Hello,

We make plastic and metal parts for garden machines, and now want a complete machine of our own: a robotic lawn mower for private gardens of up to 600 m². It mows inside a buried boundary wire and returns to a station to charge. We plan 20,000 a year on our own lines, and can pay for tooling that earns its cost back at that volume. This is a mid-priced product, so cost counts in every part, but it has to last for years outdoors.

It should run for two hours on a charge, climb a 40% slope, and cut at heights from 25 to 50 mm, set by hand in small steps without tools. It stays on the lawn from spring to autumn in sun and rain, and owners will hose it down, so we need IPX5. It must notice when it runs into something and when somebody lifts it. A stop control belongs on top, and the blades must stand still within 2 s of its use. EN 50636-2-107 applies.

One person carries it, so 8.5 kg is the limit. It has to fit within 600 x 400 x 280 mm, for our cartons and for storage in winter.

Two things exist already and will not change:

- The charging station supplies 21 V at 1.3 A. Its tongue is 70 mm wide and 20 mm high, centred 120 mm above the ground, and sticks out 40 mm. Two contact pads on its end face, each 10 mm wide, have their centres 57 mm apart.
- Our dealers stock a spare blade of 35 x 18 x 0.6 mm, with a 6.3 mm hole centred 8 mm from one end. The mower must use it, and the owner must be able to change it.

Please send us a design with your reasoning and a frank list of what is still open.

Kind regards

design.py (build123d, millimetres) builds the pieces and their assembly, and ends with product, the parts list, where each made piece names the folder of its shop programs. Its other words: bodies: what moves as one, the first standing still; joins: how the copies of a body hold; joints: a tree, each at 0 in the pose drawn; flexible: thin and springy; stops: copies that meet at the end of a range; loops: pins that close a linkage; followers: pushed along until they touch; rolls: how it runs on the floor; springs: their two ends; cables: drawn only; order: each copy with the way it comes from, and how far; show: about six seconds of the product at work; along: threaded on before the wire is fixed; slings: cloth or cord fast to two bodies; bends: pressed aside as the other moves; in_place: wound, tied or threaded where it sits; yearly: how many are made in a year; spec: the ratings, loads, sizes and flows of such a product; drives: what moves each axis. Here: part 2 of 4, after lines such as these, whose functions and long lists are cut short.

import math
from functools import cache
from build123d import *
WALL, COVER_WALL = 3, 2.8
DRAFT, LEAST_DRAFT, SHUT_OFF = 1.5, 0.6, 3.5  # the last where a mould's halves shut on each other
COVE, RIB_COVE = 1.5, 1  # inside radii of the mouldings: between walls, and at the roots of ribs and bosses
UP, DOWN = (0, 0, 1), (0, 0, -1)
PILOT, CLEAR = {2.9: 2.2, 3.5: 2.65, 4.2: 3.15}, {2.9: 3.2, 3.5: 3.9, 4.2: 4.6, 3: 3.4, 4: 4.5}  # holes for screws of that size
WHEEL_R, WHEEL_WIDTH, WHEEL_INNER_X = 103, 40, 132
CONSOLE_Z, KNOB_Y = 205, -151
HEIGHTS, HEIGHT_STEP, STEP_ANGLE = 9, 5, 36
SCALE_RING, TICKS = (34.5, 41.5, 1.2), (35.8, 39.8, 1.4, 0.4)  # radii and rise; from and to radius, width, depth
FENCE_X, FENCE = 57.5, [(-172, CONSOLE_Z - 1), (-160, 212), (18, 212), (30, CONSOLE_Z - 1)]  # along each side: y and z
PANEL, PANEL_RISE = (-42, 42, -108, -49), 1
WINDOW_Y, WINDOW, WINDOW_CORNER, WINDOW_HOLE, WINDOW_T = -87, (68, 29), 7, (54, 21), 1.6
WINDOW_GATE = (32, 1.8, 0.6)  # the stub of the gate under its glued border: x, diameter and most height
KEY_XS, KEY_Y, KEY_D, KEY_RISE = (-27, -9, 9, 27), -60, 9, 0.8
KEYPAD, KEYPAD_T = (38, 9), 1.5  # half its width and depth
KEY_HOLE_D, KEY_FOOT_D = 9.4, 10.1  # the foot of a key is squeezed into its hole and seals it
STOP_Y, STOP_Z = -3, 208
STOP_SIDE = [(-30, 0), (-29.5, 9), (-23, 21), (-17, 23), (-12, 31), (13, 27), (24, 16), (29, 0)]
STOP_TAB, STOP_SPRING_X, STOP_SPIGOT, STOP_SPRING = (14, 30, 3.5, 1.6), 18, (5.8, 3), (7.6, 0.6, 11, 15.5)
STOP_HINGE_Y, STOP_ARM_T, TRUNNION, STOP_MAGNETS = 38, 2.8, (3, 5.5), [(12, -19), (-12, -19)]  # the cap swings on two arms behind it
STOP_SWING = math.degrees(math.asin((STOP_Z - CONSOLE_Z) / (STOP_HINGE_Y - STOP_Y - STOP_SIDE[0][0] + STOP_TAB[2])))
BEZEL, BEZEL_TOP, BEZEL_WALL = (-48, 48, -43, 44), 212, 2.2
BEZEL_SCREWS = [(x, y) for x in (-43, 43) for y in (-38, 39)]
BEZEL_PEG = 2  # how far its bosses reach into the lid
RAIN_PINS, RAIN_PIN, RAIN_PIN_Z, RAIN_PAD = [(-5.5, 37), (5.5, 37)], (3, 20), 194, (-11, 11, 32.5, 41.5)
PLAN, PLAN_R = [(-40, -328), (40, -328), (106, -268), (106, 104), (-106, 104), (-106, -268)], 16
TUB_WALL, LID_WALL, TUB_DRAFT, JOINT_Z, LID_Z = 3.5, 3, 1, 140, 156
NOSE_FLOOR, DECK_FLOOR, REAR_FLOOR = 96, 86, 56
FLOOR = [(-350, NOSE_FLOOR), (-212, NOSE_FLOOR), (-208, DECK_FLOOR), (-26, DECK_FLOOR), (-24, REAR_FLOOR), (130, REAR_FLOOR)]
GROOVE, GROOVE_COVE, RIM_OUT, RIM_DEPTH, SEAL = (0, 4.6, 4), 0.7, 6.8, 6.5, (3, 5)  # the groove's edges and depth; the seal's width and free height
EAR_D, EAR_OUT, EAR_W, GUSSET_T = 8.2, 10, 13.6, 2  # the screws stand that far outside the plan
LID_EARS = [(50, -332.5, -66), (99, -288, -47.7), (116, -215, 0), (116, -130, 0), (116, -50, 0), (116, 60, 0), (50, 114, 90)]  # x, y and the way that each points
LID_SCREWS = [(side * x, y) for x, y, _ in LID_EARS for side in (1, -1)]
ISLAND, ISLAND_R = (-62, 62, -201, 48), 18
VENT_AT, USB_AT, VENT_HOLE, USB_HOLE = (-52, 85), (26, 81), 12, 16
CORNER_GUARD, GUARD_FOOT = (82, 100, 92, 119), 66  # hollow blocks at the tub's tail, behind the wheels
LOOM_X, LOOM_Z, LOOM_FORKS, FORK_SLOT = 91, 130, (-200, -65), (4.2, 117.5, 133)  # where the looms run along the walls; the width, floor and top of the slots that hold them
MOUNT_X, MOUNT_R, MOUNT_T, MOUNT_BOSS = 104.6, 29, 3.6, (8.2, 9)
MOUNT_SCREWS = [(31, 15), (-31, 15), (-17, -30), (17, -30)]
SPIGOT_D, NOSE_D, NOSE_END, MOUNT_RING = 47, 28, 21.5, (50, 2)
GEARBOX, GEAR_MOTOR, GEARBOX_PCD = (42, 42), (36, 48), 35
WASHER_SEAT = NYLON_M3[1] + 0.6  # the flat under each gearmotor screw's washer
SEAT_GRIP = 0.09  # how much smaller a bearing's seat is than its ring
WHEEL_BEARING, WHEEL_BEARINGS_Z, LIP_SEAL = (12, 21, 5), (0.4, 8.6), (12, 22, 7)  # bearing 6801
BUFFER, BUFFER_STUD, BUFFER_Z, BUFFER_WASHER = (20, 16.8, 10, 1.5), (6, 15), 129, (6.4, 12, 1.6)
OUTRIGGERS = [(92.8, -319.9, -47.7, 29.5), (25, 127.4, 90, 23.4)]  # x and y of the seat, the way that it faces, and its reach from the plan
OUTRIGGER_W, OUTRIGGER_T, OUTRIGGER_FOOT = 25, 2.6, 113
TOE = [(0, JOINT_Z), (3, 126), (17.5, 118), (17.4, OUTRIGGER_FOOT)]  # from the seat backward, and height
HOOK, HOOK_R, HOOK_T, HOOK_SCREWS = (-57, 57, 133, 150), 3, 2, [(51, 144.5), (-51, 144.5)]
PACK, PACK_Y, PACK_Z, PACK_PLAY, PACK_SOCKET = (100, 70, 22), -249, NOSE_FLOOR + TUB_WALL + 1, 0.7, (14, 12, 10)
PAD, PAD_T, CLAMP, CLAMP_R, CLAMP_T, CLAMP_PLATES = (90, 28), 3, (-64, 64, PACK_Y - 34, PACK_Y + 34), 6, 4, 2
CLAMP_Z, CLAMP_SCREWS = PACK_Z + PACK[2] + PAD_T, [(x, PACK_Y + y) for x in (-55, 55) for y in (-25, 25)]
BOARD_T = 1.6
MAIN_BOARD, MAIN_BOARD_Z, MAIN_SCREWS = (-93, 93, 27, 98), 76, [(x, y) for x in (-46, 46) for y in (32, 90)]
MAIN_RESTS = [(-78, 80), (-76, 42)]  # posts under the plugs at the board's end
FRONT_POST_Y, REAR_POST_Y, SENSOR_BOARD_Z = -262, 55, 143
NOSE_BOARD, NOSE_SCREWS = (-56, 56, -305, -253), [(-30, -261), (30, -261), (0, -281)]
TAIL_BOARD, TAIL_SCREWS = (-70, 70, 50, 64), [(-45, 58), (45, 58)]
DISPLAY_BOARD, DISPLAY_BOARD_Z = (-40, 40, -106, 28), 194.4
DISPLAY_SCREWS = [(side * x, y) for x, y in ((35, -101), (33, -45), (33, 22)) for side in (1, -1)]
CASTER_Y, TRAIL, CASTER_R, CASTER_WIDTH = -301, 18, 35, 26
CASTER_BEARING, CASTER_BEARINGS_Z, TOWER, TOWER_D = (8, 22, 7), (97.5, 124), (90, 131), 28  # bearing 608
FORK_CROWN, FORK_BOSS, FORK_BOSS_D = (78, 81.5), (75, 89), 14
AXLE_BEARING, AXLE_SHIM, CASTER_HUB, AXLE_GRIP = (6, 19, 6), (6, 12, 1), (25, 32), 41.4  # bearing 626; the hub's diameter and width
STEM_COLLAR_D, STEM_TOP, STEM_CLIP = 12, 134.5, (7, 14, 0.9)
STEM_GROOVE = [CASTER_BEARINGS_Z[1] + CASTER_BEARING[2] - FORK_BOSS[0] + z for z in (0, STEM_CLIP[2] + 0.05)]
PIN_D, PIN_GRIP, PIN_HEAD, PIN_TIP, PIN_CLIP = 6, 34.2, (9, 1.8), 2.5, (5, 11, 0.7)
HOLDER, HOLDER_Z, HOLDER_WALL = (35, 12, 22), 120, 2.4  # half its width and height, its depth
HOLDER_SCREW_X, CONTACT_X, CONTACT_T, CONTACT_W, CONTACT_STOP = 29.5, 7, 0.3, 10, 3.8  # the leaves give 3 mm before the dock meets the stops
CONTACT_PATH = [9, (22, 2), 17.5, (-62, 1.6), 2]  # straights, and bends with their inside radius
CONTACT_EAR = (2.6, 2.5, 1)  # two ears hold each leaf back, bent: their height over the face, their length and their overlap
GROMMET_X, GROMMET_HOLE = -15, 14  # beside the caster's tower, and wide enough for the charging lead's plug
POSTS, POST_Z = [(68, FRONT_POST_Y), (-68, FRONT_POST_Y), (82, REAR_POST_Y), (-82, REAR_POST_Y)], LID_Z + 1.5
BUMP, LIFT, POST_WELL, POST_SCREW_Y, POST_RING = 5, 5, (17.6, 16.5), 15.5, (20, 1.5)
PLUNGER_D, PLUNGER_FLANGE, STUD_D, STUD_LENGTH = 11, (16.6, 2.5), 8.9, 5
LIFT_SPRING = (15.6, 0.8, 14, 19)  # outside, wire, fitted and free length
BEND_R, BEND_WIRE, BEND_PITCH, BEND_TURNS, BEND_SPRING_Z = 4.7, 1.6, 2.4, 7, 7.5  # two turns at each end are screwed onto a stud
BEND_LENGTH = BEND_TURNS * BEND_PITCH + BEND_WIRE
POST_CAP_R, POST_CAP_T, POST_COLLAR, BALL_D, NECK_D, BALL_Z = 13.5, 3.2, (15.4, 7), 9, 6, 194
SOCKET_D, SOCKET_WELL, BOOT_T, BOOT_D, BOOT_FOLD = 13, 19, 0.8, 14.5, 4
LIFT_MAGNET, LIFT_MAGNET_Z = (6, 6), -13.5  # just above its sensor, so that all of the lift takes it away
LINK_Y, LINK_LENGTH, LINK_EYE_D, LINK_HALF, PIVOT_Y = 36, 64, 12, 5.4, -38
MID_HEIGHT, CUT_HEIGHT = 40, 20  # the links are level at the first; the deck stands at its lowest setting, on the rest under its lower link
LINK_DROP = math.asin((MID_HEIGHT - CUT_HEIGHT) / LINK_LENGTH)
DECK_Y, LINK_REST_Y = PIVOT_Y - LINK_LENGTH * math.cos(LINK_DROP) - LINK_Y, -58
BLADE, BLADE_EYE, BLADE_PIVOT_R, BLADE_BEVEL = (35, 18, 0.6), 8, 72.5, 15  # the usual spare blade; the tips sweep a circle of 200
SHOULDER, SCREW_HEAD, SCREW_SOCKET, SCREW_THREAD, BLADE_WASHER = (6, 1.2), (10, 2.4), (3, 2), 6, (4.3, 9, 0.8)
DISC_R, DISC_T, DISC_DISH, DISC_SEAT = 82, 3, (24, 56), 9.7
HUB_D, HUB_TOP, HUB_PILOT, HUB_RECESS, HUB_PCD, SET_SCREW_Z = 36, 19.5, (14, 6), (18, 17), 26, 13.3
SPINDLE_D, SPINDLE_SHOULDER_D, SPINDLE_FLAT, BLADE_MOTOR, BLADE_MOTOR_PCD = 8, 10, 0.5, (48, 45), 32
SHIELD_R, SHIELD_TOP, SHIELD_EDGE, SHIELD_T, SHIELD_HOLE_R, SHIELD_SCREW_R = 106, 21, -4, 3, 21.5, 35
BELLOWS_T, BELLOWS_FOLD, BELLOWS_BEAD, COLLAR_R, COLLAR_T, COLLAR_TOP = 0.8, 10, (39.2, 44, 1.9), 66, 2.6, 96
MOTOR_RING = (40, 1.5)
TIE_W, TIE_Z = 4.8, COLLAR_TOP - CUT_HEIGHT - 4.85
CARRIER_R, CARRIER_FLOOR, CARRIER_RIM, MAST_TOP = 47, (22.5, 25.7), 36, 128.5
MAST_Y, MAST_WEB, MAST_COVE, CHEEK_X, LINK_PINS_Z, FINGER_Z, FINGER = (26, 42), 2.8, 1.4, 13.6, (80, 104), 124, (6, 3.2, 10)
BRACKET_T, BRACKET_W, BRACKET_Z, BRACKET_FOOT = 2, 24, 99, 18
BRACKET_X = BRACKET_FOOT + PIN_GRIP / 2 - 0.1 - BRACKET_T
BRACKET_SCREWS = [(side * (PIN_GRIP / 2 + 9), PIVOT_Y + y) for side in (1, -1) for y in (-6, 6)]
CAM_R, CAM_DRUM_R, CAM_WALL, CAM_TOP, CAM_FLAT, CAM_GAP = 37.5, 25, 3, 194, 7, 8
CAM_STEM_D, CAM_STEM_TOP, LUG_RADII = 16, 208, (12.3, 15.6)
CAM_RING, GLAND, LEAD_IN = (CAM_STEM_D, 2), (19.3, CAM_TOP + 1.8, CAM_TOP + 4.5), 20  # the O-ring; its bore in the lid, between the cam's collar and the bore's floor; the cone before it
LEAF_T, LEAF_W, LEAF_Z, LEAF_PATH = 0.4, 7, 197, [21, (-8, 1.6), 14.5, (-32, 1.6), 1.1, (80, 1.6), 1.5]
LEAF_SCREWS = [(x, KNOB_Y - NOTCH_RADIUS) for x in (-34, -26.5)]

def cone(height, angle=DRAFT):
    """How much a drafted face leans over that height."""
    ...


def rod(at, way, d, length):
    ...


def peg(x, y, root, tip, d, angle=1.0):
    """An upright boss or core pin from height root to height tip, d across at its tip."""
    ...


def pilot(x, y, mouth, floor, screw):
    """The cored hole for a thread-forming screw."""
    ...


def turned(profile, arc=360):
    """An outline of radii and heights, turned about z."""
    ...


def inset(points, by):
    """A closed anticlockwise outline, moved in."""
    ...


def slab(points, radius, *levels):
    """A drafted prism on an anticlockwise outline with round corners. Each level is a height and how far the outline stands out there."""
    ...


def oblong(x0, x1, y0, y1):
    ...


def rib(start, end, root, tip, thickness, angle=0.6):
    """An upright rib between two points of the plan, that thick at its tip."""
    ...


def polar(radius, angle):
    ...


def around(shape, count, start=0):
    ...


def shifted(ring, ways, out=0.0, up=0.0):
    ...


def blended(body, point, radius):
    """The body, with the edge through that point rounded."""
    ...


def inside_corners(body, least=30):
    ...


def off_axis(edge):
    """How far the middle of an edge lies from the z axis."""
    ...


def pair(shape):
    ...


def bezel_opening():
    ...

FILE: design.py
def make_stop_bezel():
    """It stands on z = 0, and holds the stop cap down by its tabs and its trunnions."""
    top, under = BEZEL_TOP - CONSOLE_Z, STOP_Z + STOP_TAB[3] - CONSOLE_Z
    with BuildPart() as bezel:
        add(slab(oblong(*BEZEL), 7, (0, 0), (top - 1, -0.3), (top, -1.3)))
        add(slab(oblong(*BEZEL), 7, (-1, -BEZEL_WALL + 0.1), (under, -BEZEL_WALL - 0.1)), mode=Mode.SUBTRACT)
        add([peg(x, y, under + 1, -BEZEL_PEG, 6.4) for x, y in BEZEL_SCREWS])
        add([pilot(x, y, -BEZEL_PEG, top - 2, 2.9) for x, y in BEZEL_SCREWS], mode=Mode.SUBTRACT)
        add(slab(bezel_opening(), 0, (under - 0.01, 0.4), (top + 1, 0.5)), mode=Mode.SUBTRACT)
        add(slab(oblong(*RAIN_PAD), 2, (top - 0.5, 0), (top + 1, -0.3)))
        add([rod((x, y, under), UP, RAIN_PIN[0] + 0.4, top) for x, y in RAIN_PINS], mode=Mode.SUBTRACT)
        add(slab(oblong(-8, 8, BEZEL[3] - 4, BEZEL[3] + 2), 0, (-1, 0.2), (1.5, 0)), mode=Mode.SUBTRACT)  # drain
    return bezel.part


def pane(size):
    return oblong(-size[0] / 2, size[0] / 2, -size[1] / 2, size[1] / 2)


def window_outline():
    x, y, corner = WINDOW[0] / 2, WINDOW[1] / 2, WINDOW_CORNER
    half = [(x - corner, -y), (x, corner - y), (x, y - corner), (x - corner, y)]
    return half + [(-u, -v) for u, v in half]


def make_window():
    with BuildPart() as window:
        add(slab(window_outline(), 3, (0, -0.1), (WINDOW_T, -0.2)))
    return window.part


def make_keypad():
    """A silicone mat with four keys; its rim stands on the display board, at z = 0."""
    top, mat = CONSOLE_Z - LID_WALL - DISPLAY_BOARD_Z - BOARD_T, oblong(-KEYPAD[0], KEYPAD[0], -KEYPAD[1], KEYPAD[1])
    with BuildPart() as keypad:
        add(slab(mat, 4, (0, 0), (top, -0.1)))
        add(slab(mat, 4, (0, -KEYPAD_T), (top - KEYPAD_T, -KEYPAD_T - 0.1)), mode=Mode.SUBTRACT)
        rise = top + LID_WALL + PANEL_RISE + KEY_RISE
        with Locations(*[(x, 0) for x in KEY_XS]):
            add(turned([(0, top), (KEY_FOOT_D / 2, top), (KEY_FOOT_D / 2 - 0.03, top + 1.8), (KEY_D / 2, top + 2.6), (KEY_D / 2 - 0.1, rise - 0.5), (KEY_D / 2 - 0.6, rise), (0, rise)]))
        add([peg(x, 0, top - KEYPAD_T, rise - 1.2, KEY_D - 3.6) - peg(x, 0, rise, top - KEYPAD_T, 3) for x in KEY_XS], mode=Mode.SUBTRACT)
    return keypad.part


def tub_out(z):
    """How far the tub's wall stands out from the plan at that height."""
    return -cone(JOINT_Z - z, TUB_DRAFT)


def tub_body(wall, top=JOINT_Z):
    side = inset(FLOOR + [(FLOOR[-1][0], 200), (FLOOR[0][0], 200)], wall)
    floors = Solid.extrude(Face(Wire.make_polygon([(-130, y, z) for y, z in side])), Vector(260, 0, 0))
    return slab(PLAN, PLAN_R, *((z, tub_out(z) - wall) for z in (REAR_FLOOR - 2, top))) & floors


def tub_room():
    room = tub_body(TUB_WALL, JOINT_Z + 1)
    return room.fillet(TUB_WALL / 2, [edge for edge in room.edges() if edge.bounding_box().max.Z < NOSE_FLOOR + 2 * TUB_WALL])


def rooted(floor, features):
    """Ribs and bosses on a patch of the tub's floor, with a radius at their roots."""
    box = Compound(features).bounding_box()
    body = slab(oblong(box.min.X - 2, box.max.X + 2, box.min.Y - 2, box.max.Y + 2), 0, (floor - 1.5, 0), (floor, 0)).fuse(*features)
    return body.fillet(RIB_COVE, inside_corners(body)) & tub_body(TUB_WALL - 0.5)


def mount_place(side):
    """The face of the tub that takes a motor housing; z points outward."""
    return Plane((side * MOUNT_X, 0, WHEEL_R), (0, side, 0), (side, 0, 0))


def mount_holes(side):
    """The spot face and the holes for a motor housing."""
    face = turned([(0, -TUB_WALL - 1), (SPIGOT_D / 2 + 0.15, -TUB_WALL - 1), (SPIGOT_D / 2 + 0.25, 0), (MOUNT_R + 0.3, 0), (MOUNT_R + 0.5, 3), (0, 3)])
    return [mount_place(side) * hole for hole in (face, *(pilot(x, y, MOUNT_BOSS[1], -1.5, 4.2) for x, y in MOUNT_SCREWS))]


def holder_place():
    """The tub's nose, leaning with its draft; z points forward."""
    return Plane((0, PLAN[0][1] - tub_out(HOLDER_Z), HOLDER_Z), (1, 0, 0), Vector(0, -1, 0).rotate(Axis.X, TUB_DRAFT))


def nose_holes(length):
    y = PLAN[0][1] + TUB_WALL + 1.5
    return [rod((x, y, HOLDER_Z), (0, -1, 0), d, length) for x, d in ((-HOLDER_SCREW_X, CLEAR[3.5]), (GROMMET_X, GROMMET_HOLE), (HOLDER_SCREW_X, CLEAR[3.5]))]


def fin(points, thickness, root, angle=LEAST_DRAFT):
    """An upright rib on an outline of x and z, that thick at the height of its root and thinner away from it."""
    half = lambda z: thickness / 2 - cone(abs(z - root), angle)
    return Solid.make_loft([Wire.make_polygon([(x, way * half(z), z) for x, z in points]) for way in (-1, 1)], ruled=True)


def both_sides(x, y, angle):
    """A place on the left and its twin on the right; their x axes point that way."""
    return [Location((x, y, 0), (0, 0, angle)), Location((-x, y, 0), (0, 0, 180 - angle))]


def buffer_slot(beyond):
    """The buffer's stud drops into it."""
    half = BUFFER_STUD[0] / 2 + 0.2
    return slab(oblong(-TUB_WALL - beyond, beyond, -half, half), 0, (BUFFER_Z - half, 0), (JOINT_Z, 0.12))


def outrigger(reach, toes):
    """Two ribs from the tub's wall, and a seat for a buffer across their ends at x = 0."""
    lean = lambda z: cone(z - BUFFER_Z, 0.5)
    wall = lambda z: tub_out(z) - reach - 1
    end = TOE if toes else [(-1, JOINT_Z), (-1, OUTRIGGER_FOOT)]
    side = fin([(RIM_OUT - reach - 1, JOINT_Z), *end, (-1.5, OUTRIGGER_FOOT), (wall(NOSE_FLOOR), NOSE_FLOOR + 1), (wall(JOINT_Z), JOINT_Z - RIM_DEPTH + 1), (RIM_OUT - reach - 1, JOINT_Z - RIM_DEPTH + 1)],
               OUTRIGGER_T, JOINT_Z)
    half = (OUTRIGGER_W + OUTRIGGER_T) / 2 + 0.5
    seat = slab(oblong(-TUB_WALL, 0, -half, half), 0, *((z, lean(z)) for z in (OUTRIGGER_FOOT + 2, JOINT_Z)))
    return (seat - buffer_slot(1)).fuse(*(Pos(0, way * OUTRIGGER_W / 2) * side for way in (1, -1)))


def link_rest():
    """The lower link lies on it at the lowest setting, so that the deck stays in place without the lid."""
    under = lambda y: MID_HEIGHT + LINK_PINS_Z[0] + (y - PIVOT_Y) * math.tan(LINK_DROP) - (LINK_HALF + 0.05) / math.cos(LINK_DROP)
    y0, y1, root = LINK_REST_Y - 3, LINK_REST_Y + 3, DECK_FLOOR + TUB_WALL - 1
    return pair(Location((7, 0, 0), (0, 0, 90)) * fin([(y0 - 1, root), (y1 + 8, root), (y1, under(y1)), (y0, under(y0))], 2.6, root))


def make_tub():
    nose, floor, rear = (z + TUB_WALL for z in (NOSE_FLOOR, DECK_FLOOR, REAR_FLOOR))
    wall_x, collar = PLAN[2][0] - TUB_WALL, COLLAR_R - COLLAR_T
    with BuildPart() as tub:
        add([tub_body(0), peg(0, CASTER_Y, NOSE_FLOOR + 1, TOWER[0], TOWER_D, 0.8)])
        fillet(inside_corners(tub.part), TUB_WALL / 2)
        add(slab(PLAN, PLAN_R, (JOINT_Z - RIM_DEPTH - 0.3, -1), (JOINT_Z - RIM_DEPTH, RIM_OUT - 0.15), (JOINT_Z, RIM_OUT)))
        fillet(inside_corners(tub.part), RIB_COVE)
        add([place * outrigger(reach, y > 0) for x, y, angle, reach in OUTRIGGERS for place in both_sides(x, y, angle)])
        fillet([edge for edge in inside_corners(tub.part) if edge.length > JOINT_Z - OUTRIGGER_FOOT], 0.9 * RIB_COVE)
        # Bosses for the lid's screws, each with a lug to the rim and a web to the wall
        ear = peg(0, 0, JOINT_Z, JOINT_Z - 13, EAR_D) + rib((-EAR_OUT + GROOVE[1], 0), (0, 0), JOINT_Z, JOINT_Z - RIM_DEPTH + 0.5, EAR_D - 0.2)
        ear += fin([(-EAR_OUT - 2, JOINT_Z - 1), (-2, JOINT_Z - 1), (-2, JOINT_Z - 12.5), (-EAR_OUT - 2, JOINT_Z - 26)], OUTRIGGER_T, JOINT_Z)
        add([place * ear for at in LID_EARS for place in both_sides(*at)])
        add([mount_place(side) * peg(x, y, -1, MOUNT_BOSS[1], MOUNT_BOSS[0]) for side in (1, -1) for x, y in MOUNT_SCREWS])
        add(pair(slab(oblong(*CORNER_GUARD), 4, (JOINT_Z, 0), (GUARD_FOOT, -0.8)) - slab(oblong(*CORNER_GUARD), 4, (JOINT_Z - WALL, -WALL - 0.6), (GUARD_FOOT, -WALL + 0.2))))
        add(tub_room(), mode=Mode.SUBTRACT)
        groove = [slab(PLAN, PLAN_R, (JOINT_Z - GROOVE[2], out - lean), (JOINT_Z + 1, out)) for out, lean in ((GROOVE[1], 0.1), (GROOVE[0], -0.1))]
        groove = groove[0] - groove[1]
        add(groove.fillet(GROOVE_COVE, groove.edges().group_by(Axis.Z)[0]), mode=Mode.SUBTRACT)
        add([pilot(x, y, JOINT_Z, JOINT_Z - 11, 3.5) for x, y in LID_SCREWS], mode=Mode.SUBTRACT)
        # Ribs across and along the floors, forks that hold the looms, the collar for the deck's bellows, the caster's tower, and bosses
        on_nose = [peg(0, CASTER_Y, nose - 1, TOWER[1], TOWER_D, 0.8), *(peg(x, y, nose - 1, CLAMP_Z, 8) for x, y in CLAMP_SCREWS)]
        on_floor = [peg(0, DECK_Y, floor - 1, COLLAR_TOP, 2 * COLLAR_R), *(peg(x, y, floor - 1, BRACKET_Z, 7.4) for x, y in BRACKET_SCREWS)]
        on_rear = [peg(x, y, rear - 1, MAIN_BOARD_Z, 6.2) for x, y in MAIN_SCREWS] + [peg(x, y, rear - 1, MAIN_BOARD_Z, 3) for x, y in MAIN_RESTS]
        slot, low, high = FORK_SLOT
        for side in (1, -1):
            on_nose += [rib((side * (TOWER_D / 2 - 2), CASTER_Y + y / 2), (side * x, CASTER_Y + y), nose - 1, nose + 10, 2) for x, y in ((59, -6), (77.5, 11))]
            on_floor += [rib((side * x, DECK_Y + y), (side * (wall_x + 0.3), DECK_Y + y), floor - 1, floor + 12, 2) for x, y in ((48, -54), (73, 0), (48, 54))]
            on_floor += [rib((side * (LOOM_X - 9), y), (side * (wall_x + 0.3), y), floor - 1, high, 2) for y in LOOM_FORKS]
            on_floor.append(rib((side * 76, FLOOR[2][0]), (side * 76, -28), floor - 1, floor + 8, 2))
            on_rear.append(rib((side * 76, 61), (side * (wall_x + 0.3), 61), rear - 1, MAIN_BOARD_Z - 4, 2))
            on_rear.append(rib((side * MAIN_SCREWS[0][0], -22), (side * MAIN_SCREWS[0][0], MAIN_SCREWS[1][1] - 2), rear - 1, rear + 10, 2))
        add([rooted(nose, on_nose), rooted(floor, on_floor), rooted(rear, on_rear), *link_rest()])
        add([notch for y in LOOM_FORKS for notch in pair(slab(oblong(LOOM_X - slot / 2, LOOM_X + slot / 2, y - 3, y + 3), 0, (low, 0), (high + 1, 0.18)))], mode=Mode.SUBTRACT)
        add(peg(0, DECK_Y, DECK_FLOOR - 1, COLLAR_TOP + 1, 2 * collar), mode=Mode.SUBTRACT)
        add([pilot(x, y, BRACKET_Z, floor - 0.5, 3.5) for x, y in BRACKET_SCREWS], mode=Mode.SUBTRACT)
        # The tower's seats for the caster's seal and bearings
        bore, width = CASTER_BEARING[1] - SEAT_GRIP, CASTER_BEARING[2]
        add(peg(0, CASTER_Y, TOWER[0], CASTER_BEARINGS_Z[0], bore, LEAST_DRAFT), mode=Mode.SUBTRACT)
        add([*(rod((0, CASTER_Y, z), UP, bore, width) for z in CASTER_BEARINGS_Z),
             peg(0, CASTER_Y, TOWER[0], CASTER_BEARINGS_Z[1] + 1, bore - 2.4, 0.6)], mode=Mode.SUBTRACT)
        # The pack lies on two rails, between their bevelled ends and the clamp's bosses
        end = PACK[1] / 2 + PACK_PLAY
        half = [(end + 5, nose - 1), (end + 4, PACK_Z + 14), (end + 2, PACK_Z + 14), (end + 0.2, PACK_Z + 10), (end, PACK_Z)]
        add(pair(Location((30, PACK_Y, 0), (0, 0, 90)) * fin(half + [(-y, z) for y, z in half[::-1]], 2.6, nose - 1)))
        add([pilot(x, y, CLAMP_Z, nose + 1, 4.2) for x, y in CLAMP_SCREWS] + [pilot(x, y, MAIN_BOARD_Z, rear, 2.9) for x, y in MAIN_SCREWS], mode=Mode.SUBTRACT)
        add([*mount_holes(1), *mount_holes(-1), *nose_holes(7), rod((*USB_AT, REAR_FLOOR), UP, USB_HOLE, TUB_WALL)], mode=Mode.SUBTRACT)
    return tub.part


def make_seal():
    """It stands on z = 0, at its free height."""
    middle = (GROOVE[0] + GROOVE[1]) / 2
    with BuildPart() as seal:
        for way, mode in ((1, Mode.ADD), (-1, Mode.SUBTRACT)):
            add(slab(PLAN, PLAN_R, *((z, middle + way * half) for z, half in ((0, SEAL[0] / 2), (SEAL[1] - 1.2, SEAL[0] / 2 - 0.05), (SEAL[1], 0.6)))), mode=mode)
    return seal.part


def lid_body(wall):
    """The lid's deck and the island that carries the console."""
    deck = slab(PLAN, PLAN_R, (JOINT_Z + 1 - 2 * wall, -TUB_WALL - 0.1 - wall), (LID_Z - wall, -TUB_WALL - 0.6 - wall))
    return deck + slab(oblong(*ISLAND), ISLAND_R, (LID_Z - 5, 2 - wall), (CONSOLE_Z - 3 - 0.4 * wall, -wall), (CONSOLE_Z - wall, -3 - 0.4 * wall))


def cam_gland():
    """The bore for the cam's O-ring. Its mouth is wider than the free ring, and a cone with a rounded edge leads in."""
    bore, start, floor = GLAND
    mouth = bore / 2 + cone(start - CAM_TOP, LEAD_IN)
    return blended(turned([(0, CAM_TOP), (mouth, CAM_TOP), (bore / 2, start), (bore / 2, floor), (0, floor)]), (bore / 2, 0, start), 0.5)

def make_lid():
    under, ceiling, board = LID_Z - LID_WALL, CONSOLE_Z - LID_WALL, DISPLAY_BOARD_Z + BOARD_T
    panel, (well, depth) = CONSOLE_Z + PANEL_RISE, POST_WELL
    cap_screws = [(x, y + way * POST_SCREW_Y) for x, y in POSTS for way in (1, -1)]
    with BuildPart() as lid:
        add(slab(PLAN, PLAN_R, (JOINT_Z, RIM_OUT), (JOINT_Z + LID_WALL, RIM_OUT - 0.1)))
        add(slab(PLAN, PLAN_R, (JOINT_Z - 3, -TUB_WALL - 0.5), (JOINT_Z, -TUB_WALL - 0.2)))  # lip
        add(lid_body(0))
        add(lid_body(LID_WALL), mode=Mode.SUBTRACT)
        fillet(inside_corners(lid.part).filter_by_position(Axis.Z, JOINT_Z + 1, CONSOLE_Z), COVE)
        # Ears for the screws, each between two gussets
        ear = slab(oblong(-EAR_OUT, EAR_D / 2 + 1, -EAR_W / 2, EAR_W / 2), 2.5, (JOINT_Z, 0), (JOINT_Z + LID_WALL, -0.1))
        gusset = fin([(-EAR_OUT - 7, JOINT_Z + 1), (3.5, JOINT_Z + 1), (3.4, JOINT_Z + LID_WALL + 1), (-6.5, LID_Z - 0.5), (-EAR_OUT - 7, LID_Z - 0.5)], GUSSET_T + 0.2, JOINT_Z)
        ear = ear.fuse(*(Pos(0, way * (EAR_W - GUSSET_T - 1) / 2) * gusset for way in (1, -1)))
        add([place * ear - lid_body(LID_WALL / 2) for at in LID_EARS for place in both_sides(*at)])
        add([rod((x, y, JOINT_Z), UP, CLEAR[3.5], LID_WALL) for x, y in LID_SCREWS], mode=Mode.SUBTRACT)
        for side in (1, -1):
            add([rib((side * (ISLAND[1] + 0.5), y), (side * (PLAN[2][0] - TUB_WALL - 2.5), y), under + 1, under - 7, 1.7) for y in (-170, -110, -50, 10)])
        # Pads and wells for the posts' plungers, and bosses for the sensor boards
        add([Pos(x, y, LID_Z) * post_plate(POST_Z - LID_Z) for x, y in POSTS])
        add([peg(x, y, under + 1, POST_Z - depth - 2.2, well + 4.6) for x, y in POSTS] + [peg(x, y, under + 1, POST_Z - 10, 6.2) for x, y in cap_screws])
        add([rib((x, y - POST_SCREW_Y), (x, y + POST_SCREW_Y), under + 1, POST_Z - 9.5, 3) for x, y in POSTS])
        add([peg(x, y, POST_Z, POST_Z - depth, well) for x, y in POSTS] + [pilot(x, y, POST_Z, POST_Z - 8, 2.9) for x, y in cap_screws], mode=Mode.SUBTRACT)
        add([peg(x, y, under + 1, SENSOR_BOARD_Z + BOARD_T, 6.2) for x, y in NOSE_SCREWS + TAIL_SCREWS])
        add([pilot(x, y, SENSOR_BOARD_Z, under + 0.5, 2.9) for x, y in NOSE_SCREWS + TAIL_SCREWS], mode=Mode.SUBTRACT)
        add(rod((*VENT_AT, under), UP, VENT_HOLE, LID_WALL), mode=Mode.SUBTRACT)
        # The knob's bearing, its end stop and its scale
        add(peg(0, KNOB_Y, ceiling + 1, CAM_TOP + 0.3, CAM_STEM_D + 7.4))
        add(Pos(0, KNOB_Y) * slab(stop_lug(), 0, (ceiling + 1, 0.08), (CAM_TOP + 0.6, 0)))
        add([rod((0, KNOB_Y, CAM_TOP), UP, CAM_STEM_D + 0.3, 15), Pos(0, KNOB_Y) * cam_gland()], mode=Mode.SUBTRACT)
        (inner, outer, rise), foot = SCALE_RING, CONSOLE_Z - 0.5
        scale_ring = turned([(inner - 0.1, foot), (outer, foot), (outer - 1.2, CONSOLE_Z + rise), (inner + 0.2, CONSOLE_Z + rise)], 354)  # its gap lets the rain out
        add(Location((0, KNOB_Y, 0), (0, 0, 93)) * scale_ring)
        for k in range(HEIGHTS):
            start, end = (Vector(0, KNOB_Y) + Vector(polar(r, 270 + (k - HEIGHTS // 2) * STEP_ANGLE)) for r in TICKS[:2])
            add(rib(start, end, CONSOLE_Z + rise + 0.5, CONSOLE_Z + rise - TICKS[3], TICKS[2], 5), mode=Mode.SUBTRACT)
        add([peg(x, y, ceiling + 1, LEAF_Z, 6.2) for x, y in LEAF_SCREWS] + [peg(x, y, ceiling + 1, board, 6.2) for x, y in DISPLAY_SCREWS])
        add([pilot(x, y, board, CONSOLE_Z - 1.3, 2.9) for x, y in LEAF_SCREWS] + [pilot(x, y, board, ceiling + 1.2, 2.9) for x, y in DISPLAY_SCREWS], mode=Mode.SUBTRACT)
        # Fences, display and keys
        add(pair(Location((FENCE_X, 0, 0), (0, 0, 90)) * fin(FENCE, 2.2, CONSOLE_Z - 1, 2)))
        add(slab(oblong(*PANEL), 8, (CONSOLE_Z - 0.5, 0.5), (panel, -1)))
        add(Pos(0, WINDOW_Y) * slab(window_outline(), 3, (panel - WINDOW_T, 0), (panel + 1, 0.1)), mode=Mode.SUBTRACT)
        add(Pos(0, WINDOW_Y) * slab(pane(WINDOW_HOLE), 4, (ceiling, 0), (panel, 0.1)), mode=Mode.SUBTRACT)
        (x, d, high), ledge = WINDOW_GATE, panel - WINDOW_T  # the window's gate lies in a pocket, either way round
        add(pair(peg(x, WINDOW_Y, ledge + 0.1, ledge - high - 0.1, d + 1.6)), mode=Mode.SUBTRACT)
        add([peg(x, KEY_Y, panel + 1, ceiling, KEY_HOLE_D) for x in KEY_XS], mode=Mode.SUBTRACT)
        # Spigots for the stop cap's springs, cradles for its trunnions, and pads that its arms come down on
        add([peg(x, STOP_Y, CONSOLE_Z - 1, CONSOLE_Z + STOP_SPIGOT[1], STOP_SPIGOT[0]) - peg(x, STOP_Y, CONSOLE_Z + 4, CONSOLE_Z, 3.2) for x in (-STOP_SPRING_X, STOP_SPRING_X)])
        (inner, outer, _, tab), slot, heel = STOP_TAB, TRUNNION[0] / 2 + 0.1, STOP_Y + STOP_SIDE[-1][0] - 3
        cradle = slab(oblong(outer + 0.3, outer + 3.8, STOP_HINGE_Y - 3.4, STOP_HINGE_Y + 3.4), 0, (CONSOLE_Z - 1, 0), (STOP_Z + tab - 0.05, -0.08))
        add(pair(cradle - slab(oblong(outer, outer + 5, STOP_HINGE_Y - slot, STOP_HINGE_Y + slot), 0, (STOP_Z - slot, 0), (STOP_Z + 3, 0.05))))
        add(pair(rib((inner + 1, heel + 1), (outer - 1, heel + 1), CONSOLE_Z - 1, STOP_Z - STOP_ARM_T / 2 - cone(STOP_HINGE_Y - heel, STOP_SWING) - 0.05, 2)))
        # Seats of the rain electrodes
        add([peg(x, y, ceiling + 1, ceiling - 4, RAIN_PIN[0] + 4) for x, y in RAIN_PINS])
        add([rod((x, y, ceiling - 4), UP, RAIN_PIN[0] + 0.15, 8) for x, y in RAIN_PINS], mode=Mode.SUBTRACT)
        # Sockets for the bezel's bosses
        add([peg(x, y, ceiling + 1, ceiling - BEZEL_PEG, 9.4) for x, y in BEZEL_SCREWS])
        add([peg(x, y, CONSOLE_Z + 1, CONSOLE_Z - BEZEL_PEG, 6.7) for x, y in BEZEL_SCREWS], mode=Mode.SUBTRACT)
        add([rod((x, y, ceiling - BEZEL_PEG), UP, CLEAR[2.9], LID_WALL) for x, y in BEZEL_SCREWS], mode=Mode.SUBTRACT)
    return lid.part


def make_motor_housing():
    """It carries the gearmotor, the wheel's two bearings and the lip seal; its sealing face is z = 0."""
    (ring, cord), ears, top = MOUNT_RING, MOUNT_BOSS[1], MOUNT_BOSS[1] + MOUNT_T
    with BuildPart() as housing:
        add(peg(0, 0, ears, 0, 2 * MOUNT_R - 0.2, 0.6))
        add(peg(0, 0, ears, top, 2 * MOUNT_R - 0.1, 0.9))
        for x, y in MOUNT_SCREWS:
            add(peg(x, y, ears, top, MOUNT_BOSS[0] + 2) + rib(Vector(x, y) * 0.75, (x, y), ears, top, MOUNT_BOSS[0] + 1))
        add(peg(0, 0, top + 1, MOUNT_T, 2 * MOUNT_R - 5.6), mode=Mode.SUBTRACT)
        add(peg(0, 0, 1, NOSE_END, NOSE_D - 0.6, 0.8))
        add([rib(Vector(p) * 0.38, Vector(p) * 0.79, 1, top - 1, 2.2) for p in MOUNT_SCREWS])
        fillet([edge for edge in inside_corners(housing.part) if off_axis(edge) < MOUNT_R - 2], RIB_COVE)
        add(around(peg(GEARBOX_PCD / 2, 0, NOSE_END + 1, MOUNT_T, WASHER_SEAT, LEAST_DRAFT), 4), mode=Mode.SUBTRACT)
        add(turned([(GEARBOX[0] / 2 + 0.1, 0), (GEARBOX[0] / 2 + 0.4, -3), (SPIGOT_D / 2 - 0.4, -3), (SPIGOT_D / 2, 0)]))
        add(turned([(ring / 2 - 0.3, 0), (ring / 2 - 0.25, 0.75 * cord), (ring / 2 + cord + 0.35, 0.75 * cord), (ring / 2 + cord + 0.4, 0)]), mode=Mode.SUBTRACT)
        (inner, outer), r, width = WHEEL_BEARINGS_Z, (WHEEL_BEARING[1] - SEAT_GRIP) / 2, WHEEL_BEARING[2]
        add(turned([(0, 0), (r + 0.3, 0), (r, inner), (r, inner + width), (r - 1.2, inner + width), (r - 1.1, outer), (r, outer), (r, outer + width), (LIP_SEAL[1] / 2 - 0.15, outer + width),
                    (LIP_SEAL[1] / 2, NOSE_END - 0.7), (LIP_SEAL[1] / 2 + 0.3, NOSE_END), (0, NOSE_END)]), mode=Mode.SUBTRACT)
        add([rod((x, y, ears), UP, CLEAR[4.2], MOUNT_T) for x, y in MOUNT_SCREWS], mode=Mode.SUBTRACT)
        with PolarLocations(GEARBOX_PCD / 2, 4):
            Cylinder(CLEAR[3] / 2, 2 * MOUNT_T + 1, mode=Mode.SUBTRACT)
    return housing.part


def flat_plate(box, radius, holes, screw, thickness):
    with BuildPart() as plate:
        with BuildSketch():
            with Locations(((box[0] + box[1]) / 2, (box[2] + box[3]) / 2)):
                RectangleRounded(box[1] - box[0], box[3] - box[2], radius)
            with Locations(*holes):
                Circle(CLEAR[screw] / 2, mode=Mode.SUBTRACT)
        extrude(amount=thickness)
    return plate.part


def make_battery_clamp():
    return flat_plate(CLAMP, CLAMP_R, CLAMP_SCREWS, 4.2, CLAMP_T)


def make_carrying_hook():
    return flat_plate(HOOK, HOOK_R, HOOK_SCREWS, 4.2, HOOK_T)


def make_battery_pad():
    """Foam, at its free thickness."""
    with BuildPart() as pad:
        with BuildSketch():
            RectangleRounded(*PAD, 5)
        extrude(amount=PAD_T + 1)
    return pad.part


def make_main_board():
    return flat_plate(MAIN_BOARD, 4, MAIN_SCREWS, 2.9, BOARD_T)


def make_nose_board():
    return flat_plate(NOSE_BOARD, 8, NOSE_SCREWS, 2.9, BOARD_T)


def make_tail_board():
    return flat_plate(TAIL_BOARD, 2, TAIL_SCREWS, 2.9, BOARD_T)


def make_display_board():
    return flat_plate(DISPLAY_BOARD, 2, DISPLAY_SCREWS, 2.9, BOARD_T)


def make_caster_fork():
    """At its height above the floor, about its swivel axis."""
    (low, high), outer = FORK_CROWN, AXLE_GRIP / 2 - 0.1
    inner, lean = CASTER_HUB[1] / 2 + AXLE_SHIM[2] + 0.2, cone(high - CASTER_R, 0.6)
    with BuildPart() as fork:
        add(slab(oblong(-outer - lean, outer + lean, -12, TRAIL + 12), 0, (low, -0.04), (high, 0)))
        rows = [(high - 1, -12, TRAIL + 12), (CASTER_R, TRAIL - 9, TRAIL + 9), (CASTER_R - 6, TRAIL - 6.5, TRAIL + 6.5), (CASTER_R - 8.5, TRAIL - 2.5, TRAIL + 2.5)]
        leg = [Wire.make_polygon([(x, y, z) for x, y in oblong(inner - cone(z - CASTER_R, 0.6), outer + cone(z - CASTER_R, 0.6) - 0.05, y0 + 0.05, y1 - 0.05)]) for z, y0, y1 in rows]
        add(pair(Solid.make_loft(leg, ruled=True)))
        add([peg(0, 0, low + 1, z, FORK_BOSS_D) for z in FORK_BOSS])
        add([rib((side * 2.5, 4), (side * (outer - 3), TRAIL + 8), high - 1, high + 5, 2.2) for side in (1, -1)])
        add([rod((0, 0, FORK_BOSS[0]), UP, CASTER_BEARING[0] - 0.08, 20), rod((-25, TRAIL, CASTER_R), (1, 0, 0), PIN_D + 0.05, 50)], mode=Mode.SUBTRACT)
    return fork.part


def make_caster_wheel():
    """Its hub takes a sealed bearing at each end."""
    half, (hub_r, end), seat = CASTER_WIDTH / 2, (v / 2 for v in CASTER_HUB), (AXLE_BEARING[1] - SEAT_GRIP) / 2
    with BuildPart() as wheel:
        with BuildSketch(Plane.XZ):
            with BuildLine():
                ThreePointArc((CASTER_R - 3, -half), (CASTER_R, 0), (CASTER_R - 3, half))
                side = [(CASTER_R - 4.3, half), (CASTER_R - 4.5, 1.5), (hub_r, 1.5), (hub_r - 0.3, end), (seat + 0.3, end), (seat, end - 1.4), (seat, end - AXLE_BEARING[2]),
                        (seat - 1, end - AXLE_BEARING[2])]
                Polyline((CASTER_R - 3, half), *side, (seat - 1.15, 0), *[(r, -z) for r, z in side[::-1]], (CASTER_R - 3, -half))
            make_face()
        revolve()
        for way in (1, -1):
            add(around(rib((hub_r - 1, 0), (CASTER_R - 3.8, 0), 0, way * (half - 3), 1.6), 6))
    return wheel.part


def stem_profile(stock=0.0):
    """The caster's stem before its groove is rolled, with stock for grinding; its lower end is z = 0."""
    r, collar = CASTER_BEARING[0] / 2, STEM_COLLAR_D / 2 + stock
    boss, seat, top = (z - FORK_BOSS[0] for z in (FORK_BOSS[1], CASTER_BEARINGS_Z[0], STEM_TOP))
    return [(0, 0), (r - 0.5, 0), (r, 0.5), (r, boss), (collar, boss), (collar, seat - 1), (collar - 0.5, seat), (r + stock, seat), (r + stock, top - 0.5), (r - 0.5, top), (0, top)]


def make_caster_stem():
    """Knurled where it is pressed into the fork."""
    with BuildPart() as stem:
        add(turned(stem_profile()))
        add(turned(oblong(STEM_CLIP[0] / 2, STEM_COLLAR_D, *STEM_GROOVE)), mode=Mode.SUBTRACT)
    return stem.part


def pin_profile(grip):
    """The outline of a headed pin before its groove is rolled; its head bears on z = 0."""
    r, (head, high), end = PIN_D / 2 - 0.03, PIN_HEAD, -grip - PIN_CLIP[2] - PIN_TIP
    return [(0, high), (head / 2 - 0.4, high), (head / 2, high - 0.4), (head / 2, 0), (r, 0), (r, end + 0.5), (r - 0.5, end), (0, end)]


def headed_pin(grip):
    with BuildPart() as pin:
        add(turned(pin_profile(grip)))
        add(turned(oblong(PIN_CLIP[0] / 2, PIN_D, -grip - PIN_CLIP[2] - 0.05, -grip)), mode=Mode.SUBTRACT)
    return pin.part


def make_pivot_pin():
    return headed_pin(PIN_GRIP)


def make_caster_axle():
    return headed_pin(AXLE_GRIP)


def bent_strip(path, thickness, width):
    """A strip from the origin along x, its underside on z = 0. A number is a straight; a pair is a bend, upward if positive, and its inside radius."""
    at, heading, sides = Vector(0, 0, 0), 0, ([], [])
    normal = lambda a: Vector(-math.sin(math.radians(a)), 0, math.cos(math.radians(a)))
    for step in path:
        if isinstance(step, tuple):
            angle, radius = step
            arm = radius + thickness if angle > 0 else -radius
            centre = at + normal(heading) * arm
            for side, up in zip(sides, (0, thickness)):
                side.append(Edge.make_three_point_arc(*(centre + normal(heading + angle * k / 2) * (up - arm) for k in range(3))))
            heading += angle
            at = centre - normal(heading) * arm
        else:
            end = at + normal(heading - 90) * step
            for side, up in zip(sides, (0, thickness)):
                side.append(Edge.make_line(at + normal(heading) * up, end + normal(heading) * up))
            at = end
    ends = [Edge.make_line((0, 0, 0), (0, 0, thickness)), Edge.make_line(at, at + normal(heading) * thickness)]
    return Solid.extrude(Face(Wire(sides[0] + sides[1] + ends)), Vector(0, width, 0)).translate((0, -width / 2, 0))


def make_contact():
    with BuildPart() as contact:
        add(bent_strip(CONTACT_PATH, CONTACT_T, CONTACT_W))
        with Locations((CONTACT_W / 2, 0)):
            Hole(CLEAR[3] / 2 - 0.1, depth=1)
    return contact.part


def contact_ears(low, high, out):
    """Blocks at the places of the four ears, between those heights over the holder's face, and that far out from the leaves' edges."""
    (root, (angle, radius), *_), (rise, length, overlap) = CONTACT_PATH, CONTACT_EAR
    end = CONTACT_X - CONTACT_W / 2 + root + cone(radius, angle / 2) + cone(rise - CONTACT_T, 90 - angle)
    ear = slab(oblong(end - length, end, CONTACT_W / 2 - overlap, CONTACT_W / 2 + out), 0, (HOLDER[2] + low, 0), (HOLDER[2] + high, 0))
    return [*pair(ear), *pair(ear.mirror(Plane.XZ))]


def make_contact_holder():
    """A box on the tub's nose, open at z = 0; the contacts lie between ribs on its face, which are also the dock's stops."""
    half, high, deep = HOLDER
    box = oblong(-half, half, -high, high)
    with BuildPart() as holder:
        add(slab(box, 5, (0, 0), (deep - 2, -0.6), (deep, -2)))
        add(slab(box, 5, (-1, -HOLDER_WALL), (deep - HOLDER_WALL, -HOLDER_WALL - 0.7)), mode=Mode.SUBTRACT)
        add(rib((0, -CONTACT_W / 2), (0, CONTACT_W / 2), deep - 0.5, deep + CONTACT_STOP, 1.6))
        for side in (1, -1):
            add(peg(side * HOLDER_SCREW_X, 0, deep - 1, 0, 6.6, 0.6))
            add(rib((side * HOLDER_SCREW_X, 0), (side * (half - 1.8), 0), deep - 2.2, 0.5, 4.4))
            add([rib((side * (CONTACT_X - 4), y), (side * (half - 4), y), deep - 0.5, deep + CONTACT_STOP, 1.6) for y in (-CONTACT_W / 2 - 1.1, CONTACT_W / 2 + 1.1)])
            add([pilot(side * HOLDER_SCREW_X, 0, 0, deep - HOLDER_WALL, 3.5), rod((side * CONTACT_X, 0, deep - HOLDER_WALL), UP, CLEAR[3], 4)], mode=Mode.SUBTRACT)
        add(contact_ears(CONTACT_EAR[0], CONTACT_STOP, 1))
        add(contact_ears(-HOLDER_WALL, CONTACT_EAR[0], 0.5), mode=Mode.SUBTRACT)  # windows through which the core forms the ears
    return holder.part


def coils(radius, wire, turns, start=0):
    """Turns of round wire at the bump spring's pitch; turn 0 begins on z = 0, on the x axis."""
    path = Edge.make_helix(BEND_PITCH, turns * BEND_PITCH, radius, (0, 0, BEND_WIRE / 2 + start * BEND_PITCH))
    return Solid.sweep(Face(Wire.make_circle(wire / 2, Plane(path @ 0, z_dir=path % 0))), path, is_frenet=True)


def threaded_stud():
    """It stands on z = 0. The bump spring is screwed onto its round thread, and grips the root."""
    stud = turned([(0, 0), (STUD_D / 2, 0), (STUD_D / 2, STUD_LENGTH - 0.8), (STUD_D / 2 - 0.7, STUD_LENGTH), (0, STUD_LENGTH)]).rotate(Axis.Z, 180)
    for turn in (-1, 0, 1):
        stud -= coils(BEND_R + 0.07, BEND_WIRE + 0.08, 1, turn)
    return stud


def make_plunger():
    """As it sits in its well, with the top of the lid's pad at z = 0."""
    low, (flange, thick) = -POST_WELL[1], PLUNGER_FLANGE
    r, pocket, seat = PLUNGER_D / 2, LIFT_MAGNET[0] / 2 + 0.06, LIFT_MAGNET_Z + LIFT_MAGNET[1]
    with BuildPart() as plunger:
        with BuildSketch(Plane.XZ):
            Polygon((pocket + 0.1, low), (flange / 2, low), (flange / 2, low + thick), (r + 0.85, low + thick), (r + 0.85, -LIFT), (r, -LIFT),
                    (r, BEND_SPRING_Z), (0, BEND_SPRING_Z), (0, seat), (pocket, seat), align=None)
        revolve()
        add(Pos(0, 0, BEND_SPRING_Z) * threaded_stud())
        add(peg(0, 0, seat, BEND_SPRING_Z + STUD_LENGTH - 2, 3.8, 0.6), mode=Mode.SUBTRACT)
    return plunger.part


def post_plate(thickness):
    """The outline of a post's cap, and of its pad on the lid."""
    with BuildPart() as plate:
        with BuildSketch():
            Circle(POST_CAP_R)
            SlotCenterToCenter(2 * POST_SCREW_Y, 8.4, rotation=90)
        extrude(amount=thickness, taper=1)
    return plate.part


def make_post_cap():
    """An O-ring under it and the boot above keep the plunger's well dry."""
    r, cord = POST_RING[0] / 2, POST_RING[1]
    with BuildPart() as cap:
        add(post_plate(POST_CAP_T))
        add(peg(0, 0, 1, POST_COLLAR[1], POST_COLLAR[0] - 0.1))
        add(peg(0, 0, 0, POST_COLLAR[1], PLUNGER_D + 0.35, 0.5), mode=Mode.SUBTRACT)
        add(turned([(r - 0.25, 0), (r - 0.2, 0.75 * cord), (r + cord + 0.3, 0.75 * cord), (r + cord + 0.35, 0)]), mode=Mode.SUBTRACT)
        with Locations((0, POST_SCREW_Y), (0, -POST_SCREW_Y)):
            Cylinder(CLEAR[2.9] / 2, 2 * POST_CAP_T, mode=Mode.SUBTRACT)
    return cap.part


def make_ball_head():
    """The ball's centre is the origin."""
    seat, flange = POST_Z + BEND_SPRING_Z + BEND_LENGTH - BALL_Z, POST_COLLAR[0] / 2
    with BuildPart() as head:
        add(turned([(0, seat), (flange - 0.3, seat), (flange, seat + 0.3), (flange, seat + 2.7), (NECK_D / 2 + 0.8, seat + 3), (NECK_D / 2, seat + 4), (NECK_D / 2, 0), (0, 0)]))
        Sphere(BALL_D / 2)
        add(Location((0, 0, seat), (180, 0, 0)) * threaded_stud())
        add(peg(0, 0, seat - STUD_LENGTH, 2, 2.8, 0.6), mode=Mode.SUBTRACT)
    return head.part


def make_post_socket():
    """Rubber: it buttons into the shell, and the ball snaps into it. The ball's centre is the origin."""
    r = SOCKET_D / 2
    with BuildPart() as socket:
        add(turned([(0, -WALL - 2), (r + 2, -WALL - 2), (r + 2, -WALL), (r, -WALL), (r, 0), (r + 1.5, 0), (r + 1.5, 0.8), (r - 1.5, 4.8), (2.5, r), (0, r)]))
        Sphere(BALL_D / 2 + 0.02, mode=Mode.SUBTRACT)
        add(turned([(0, -WALL - 2), (BALL_D / 2 + 0.6, -WALL - 2), (BALL_D / 2 - 0.55, -2.6), (BALL_D / 2 - 0.55, 0), (0, 0)]), mode=Mode.SUBTRACT)
    return socket.part


def skin(line, thickness):
    """A closed outline of that thickness, to the right of an open line of points."""
    points = [Vector(p) for p in line]
    normals = [Vector((b - a).Y, (a - b).X).normalized() for a, b in zip(points, points[1:])]
    ways = [(a + b) / (1 + a.dot(b)) for a, b in zip(normals[:1] + normals, normals + normals[-1:])]
    return list(line) + [(p.X, p.Y) for p in shifted(points, ways, thickness)][::-1]


def boot_line():
    r, top = BOOT_D / 2, BEND_SPRING_Z + BEND_LENGTH
    folds = [(r + BOOT_FOLD * (k % 2), POST_COLLAR[1] + (top - POST_COLLAR[1]) * k / 6) for k in range(7)]
    return [(r, POST_CAP_T), *folds, (r, top + 2.7)]


def make_post_boot():
    with BuildPart() as boot:
        line = boot_line()
        add(turned(skin(line, BOOT_T)))
        for (r, low), (_, high) in (line[:2], line[-2:]):  # cuffs, stretched over the cap and the ball head
            add(turned(oblong(r, r + 1.3, low, high)))
    return boot.part


def coil(size):
    with BuildPart() as spring:
        add(turned(oblong(size[0] / 2 - size[1], size[0] / 2, 0, size[2])))
    return spring.part


def make_lift_spring():
    return coil(LIFT_SPRING)


def make_bend_spring():
    """Open at both ends, so that it can be screwed on."""
    with BuildPart() as spring:
        add(coils(BEND_R, BEND_WIRE, BEND_TURNS))
    return spring.part


def make_stop_spring():
    return coil(STOP_SPRING)


def make_blade():
    """Its eye is the origin; both long edges are ground."""
    length, width, thickness = BLADE
    with BuildPart() as blade:
        with BuildSketch(Plane.YZ.offset(-BLADE_EYE)):
            Trapezoid(width, thickness, BLADE_BEVEL, align=(Align.CENTER, Align.MIN))
        extrude(amount=length)
        Hole(SHOULDER[0] / 2 + 0.15, depth=1)
    return blade.part


def blade_screw_profile(shank):
    (shoulder, long), (head, high) = SHOULDER, SCREW_HEAD
    end = -long - SCREW_THREAD
    return [(0, high), (head / 2 - 1.5, high), (head / 2, high - 1.2), (head / 2, 0), (shoulder / 2, 0), (shoulder / 2, -long), (shank / 2, -long),
            (shank / 2, end + 0.4), (shank / 2 - 0.4, end), (0, end)]


def make_blade_screw():
    """M4, with a shoulder for the blade to swing on."""
    with BuildPart() as screw:
        add(turned(blade_screw_profile(4)))
        with BuildSketch(Plane.XY.offset(SCREW_HEAD[1])):
            RegularPolygon(SCREW_SOCKET[0] / 2, 6, major_radius=False)
        extrude(amount=-SCREW_SOCKET[1], mode=Mode.SUBTRACT)
    return screw.part


def make_disc():
    low, seat = SHOULDER[1], DISC_SEAT - DISC_T
    inner, outer = DISC_DISH
    with BuildPart() as disc:
        with BuildSketch(Plane.XZ):
            Polygon((HUB_PILOT[0] / 2 + 0.05, seat), (inner, seat), (outer, low), (DISC_R, low), (DISC_R - 0.2, low + 7), (DISC_R - 2.4, low + 7), (DISC_R - 2.6, low + DISC_T),
                    (outer, low + DISC_T), (inner, DISC_SEAT), (HUB_PILOT[0] / 2 + 0.05, DISC_SEAT), align=None)
        revolve()
        add(around(peg(BLADE_PIVOT_R, 0, low + 1, low + 9.7, 10), 3))
        add(around(rib((inner + 6, 0), (DISC_R - 1.5, 0), low + 1, low + 6.9, 1.8), 6, 30))
        add(turned([(0, low), (outer, low), (inner, seat), (0, seat)]), mode=Mode.SUBTRACT)
        add(around(rod((BLADE_PIVOT_R, 0, low), UP, 5, 7.7), 3), mode=Mode.SUBTRACT)  # for the inserts
        add(around(peg(BLADE_PIVOT_R, 0, low, low + BLADE_WASHER[2], BLADE_WASHER[1] + 0.2), 3), mode=Mode.SUBTRACT)
        with PolarLocations(HUB_PCD / 2, 3):
            Cylinder(CLEAR[4] / 2, 30, mode=Mode.SUBTRACT)
    return disc.part


def make_hub():
    with BuildPart() as hub:
        with BuildSketch(Plane.XZ):
            bore, pilot_r, r, recess = SPINDLE_D / 2, HUB_PILOT[0] / 2, HUB_D / 2, HUB_RECESS[0] / 2
            Polygon((bore, HUB_PILOT[1]), (pilot_r - 0.5, HUB_PILOT[1]), (pilot_r, HUB_PILOT[1] + 0.5), (pilot_r, DISC_SEAT), (r, DISC_SEAT), (r, HUB_TOP - 0.5),
                    (r - 0.5, HUB_TOP), (recess, HUB_TOP), (recess, HUB_RECESS[1]), (bore + 0.4, HUB_RECESS[1]), (bore, HUB_RECESS[1] - 0.4), align=None)
        revolve()
        with PolarLocations(HUB_PCD / 2, 3):
            Cylinder(2, 50, mode=Mode.SUBTRACT)  # M4
        add(rod((0, 0, SET_SCREW_Z), (-1, 0, 0), 4, HUB_D), mode=Mode.SUBTRACT)  # M4
    return hub.part


def make_shield():
    under = SHIELD_TOP - SHIELD_T
    with BuildPart() as shield:
        add(turned(skin([(SHIELD_HOLE_R, SHIELD_TOP), (SHIELD_R - 14, SHIELD_TOP), (SHIELD_R - 0.3, 11), (SHIELD_R, SHIELD_EDGE)], SHIELD_T)))
        fillet(inside_corners(shield.part), COVE)
        add(around(rib((SHIELD_SCREW_R + 7, 0), (SHIELD_R - 17, 0), under + 1, under - 4, 1.8), 12, 15))
        add(turned([(SHIELD_SCREW_R + 6, under + 1), (SHIELD_SCREW_R + 6.1, under - 4.2), (SHIELD_SCREW_R + 8, under - 4.2), (SHIELD_SCREW_R + 8.1, under + 1)]))
        fillet(inside_corners(shield.part).filter_by_position(Axis.Z, under - 3, under + 1), RIB_COVE)
        with PolarLocations(SHIELD_SCREW_R, 4, 45):
            Cylinder(CLEAR[3.5] / 2, 50, mode=Mode.SUBTRACT)
    return shield.part


def bellows_line():
    """The upper face of the deck's bellows, from its bead to its cuff. Its folds are deep and thin, so that the deck's weight works them."""
    low, top = (SHIELD_TOP + CARRIER_FLOOR[0] + BELLOWS_T) / 2, COLLAR_TOP - CUT_HEIGHT + BELLOWS_T
    folds = [(CARRIER_R + 1.5 + BELLOWS_FOLD * (k % 2), low + (top - low) * k / 7) for k in range(8)]
    return [(BELLOWS_BEAD[0] + 1, low), *folds, (COLLAR_R + BELLOWS_T, top), (COLLAR_R + BELLOWS_T + 0.1, TIE_Z - 1.55)]


def make_deck_bellows():
    with BuildPart() as bellows:
        add(turned(skin(bellows_line(), BELLOWS_T)))
        for z in (TIE_Z - 1.55, TIE_Z + TIE_W + 0.05):  # beads that keep the tie on the cuff
            add(turned(oblong(COLLAR_R + 0.5, COLLAR_R + BELLOWS_T + 1.1, z, z + 1.5)))
        inner, outer, free = BELLOWS_BEAD  # squeezed between the shield and the carrier
        add(turned(oblong(inner, outer, *((SHIELD_TOP + CARRIER_FLOOR[0] + way * free) / 2 for way in (-1, 1)))))
    return bellows.part


def mast_holes(length):
    """The holes for the links' pins, and the hole for the cam's finger."""
    return [rod((-length, LINK_Y, z), (1, 0, 0), PIN_D + 0.05, 2 * length) for z in LINK_PINS_Z], rod((0, MAST_Y[0] - 1, FINGER_Z), (0, 1, 0), CLEAR[3], length)

def make_carrier():
    low, high = CARRIER_FLOOR
    outer, lean = PIN_GRIP / 2 - 0.1, lambda z, datum: cone(datum - z, 0.5)
    with BuildPart() as carrier:
        with BuildSketch(Plane.XZ):
            Polygon((5.5, high), (5.6, HUB_RECESS[1] + 0.7), (7.9, HUB_RECESS[1] + 0.7), (8, low), (CARRIER_R, low), (CARRIER_R - 0.2, CARRIER_RIM),
                    (CARRIER_R - 2.6, CARRIER_RIM), (CARRIER_R - 2.8, high), (BLADE_MOTOR[0] / 2 + 2.4, high), (BLADE_MOTOR[0] / 2 + 2.3, high + 3),
                    (BLADE_MOTOR[0] / 2 + 0.3, high + 3), (BLADE_MOTOR[0] / 2 + 0.1, high), align=None)
        revolve()
        fillet([edge for edge in inside_corners(carrier.part) if off_axis(edge) > SHIELD_SCREW_R], COVE)
        for tip in (CARRIER_RIM, SHIELD_TOP):  # the shield bears on these bosses
            add(around(peg(SHIELD_SCREW_R, 0, low + 1, tip, 7.4), 4, 45))
        r, cord = MOTOR_RING[0] / 2, MOTOR_RING[1]
        add(turned([(r - 0.25, high), (r - 0.2, high - 0.75 * cord), (r + cord + 0.2, high - 0.75 * cord), (r + cord + 0.25, high)]), mode=Mode.SUBTRACT)
        add(around(rib((BLADE_MOTOR[0] / 2 + 1.5, 0), (CARRIER_R - 1.5, 0), low + 1, high + 2.9, 1.8), 4, 45))
        # The mast: a channel that takes the links between its cheeks and the finger in its web
        front, back = MAST_Y
        channel = [(-outer, front), (outer, front), (outer, back), (CHEEK_X, back), (CHEEK_X, front + MAST_WEB), (-CHEEK_X, front + MAST_WEB), (-CHEEK_X, back), (-outer, back)]
        mast = Pos(0, lean(FINGER_Z, LINK_PINS_Z[0])) * slab(channel, 0, *((z, lean(z, LINK_PINS_Z[0])) for z in (low + 1, MAST_TOP)))
        mast += slab(oblong(-outer, outer, front, back), 0, (low + 1, 3), (high, 3))  # the floor under it, for the cove at its root
        add(mast.fillet(MAST_COVE, inside_corners(mast)) & turned(oblong(BLADE_MOTOR[0] / 2 + 0.8, CARRIER_R - 0.6, low, MAST_TOP + 1)))
        pins, finger = mast_holes(20)
        add([*pins, finger], mode=Mode.SUBTRACT)
        add(around(pilot(SHIELD_SCREW_R, 0, SHIELD_TOP, CARRIER_RIM - 2, 3.5), 4, 45), mode=Mode.SUBTRACT)
        add(around(rod((BLADE_MOTOR_PCD / 2, 0, low), UP, CLEAR[4], high - low), 3, 30), mode=Mode.SUBTRACT)
    return carrier.part


def make_link():
    """Its pivot eye is the origin, and its pins run along z."""
    halves = (PIN_GRIP / 2 - BRACKET_T - 0.3, CHEEK_X - 0.2)
    with BuildPart() as link:
        with BuildSketch():
            with Locations((LINK_LENGTH / 2, 0)):
                Rectangle(LINK_LENGTH, LINK_EYE_D - 3)
        extrude(amount=1.4, both=True)
        for way in (1, -1):
            add([peg(x, 0, 0, way * half, LINK_EYE_D - 0.3, 0.6) for x, half in zip((0, LINK_LENGTH), halves)])
            add([rib((1, y), (LINK_LENGTH - 1, y), 0, way * (halves[1] - 1), 2) for y in (1 - LINK_HALF, LINK_HALF - 1)])
            add([rib((LINK_LENGTH * k / 3, -4), (LINK_LENGTH * k / 3, 4), 0, way * (halves[1] - 2), 1.8) for k in (1, 2)])
        fillet(inside_corners(link.part), RIB_COVE)
        add([peg(x, 0, way * halves[0], 0, PIN_D + 0.06, LEAST_DRAFT) for x in (0, LINK_LENGTH) for way in (1, -1)], mode=Mode.SUBTRACT)
    return link.part


def bracket_path():
    return [BRACKET_FOOT - 2 * BRACKET_T, (90, BRACKET_T), MID_HEIGHT + LINK_PINS_Z[1] + 9 - BRACKET_Z - 2 * BRACKET_T]


def make_link_bracket():
    """Its foot runs from the origin along x to the upright ear."""
    with BuildPart() as bracket:
        add(bent_strip(bracket_path(), BRACKET_T, BRACKET_W))
        add([rod((BRACKET_X - x, y - PIVOT_Y, 0), UP, CLEAR[3.5], BRACKET_T) for x, y in BRACKET_SCREWS[:2]], mode=Mode.SUBTRACT)
        add([rod((BRACKET_FOOT, 0, MID_HEIGHT + z - BRACKET_Z), (-1, 0, 0), PIN_D + 0.1, BRACKET_T) for z in LINK_PINS_Z], mode=Mode.SUBTRACT)
    return bracket.part
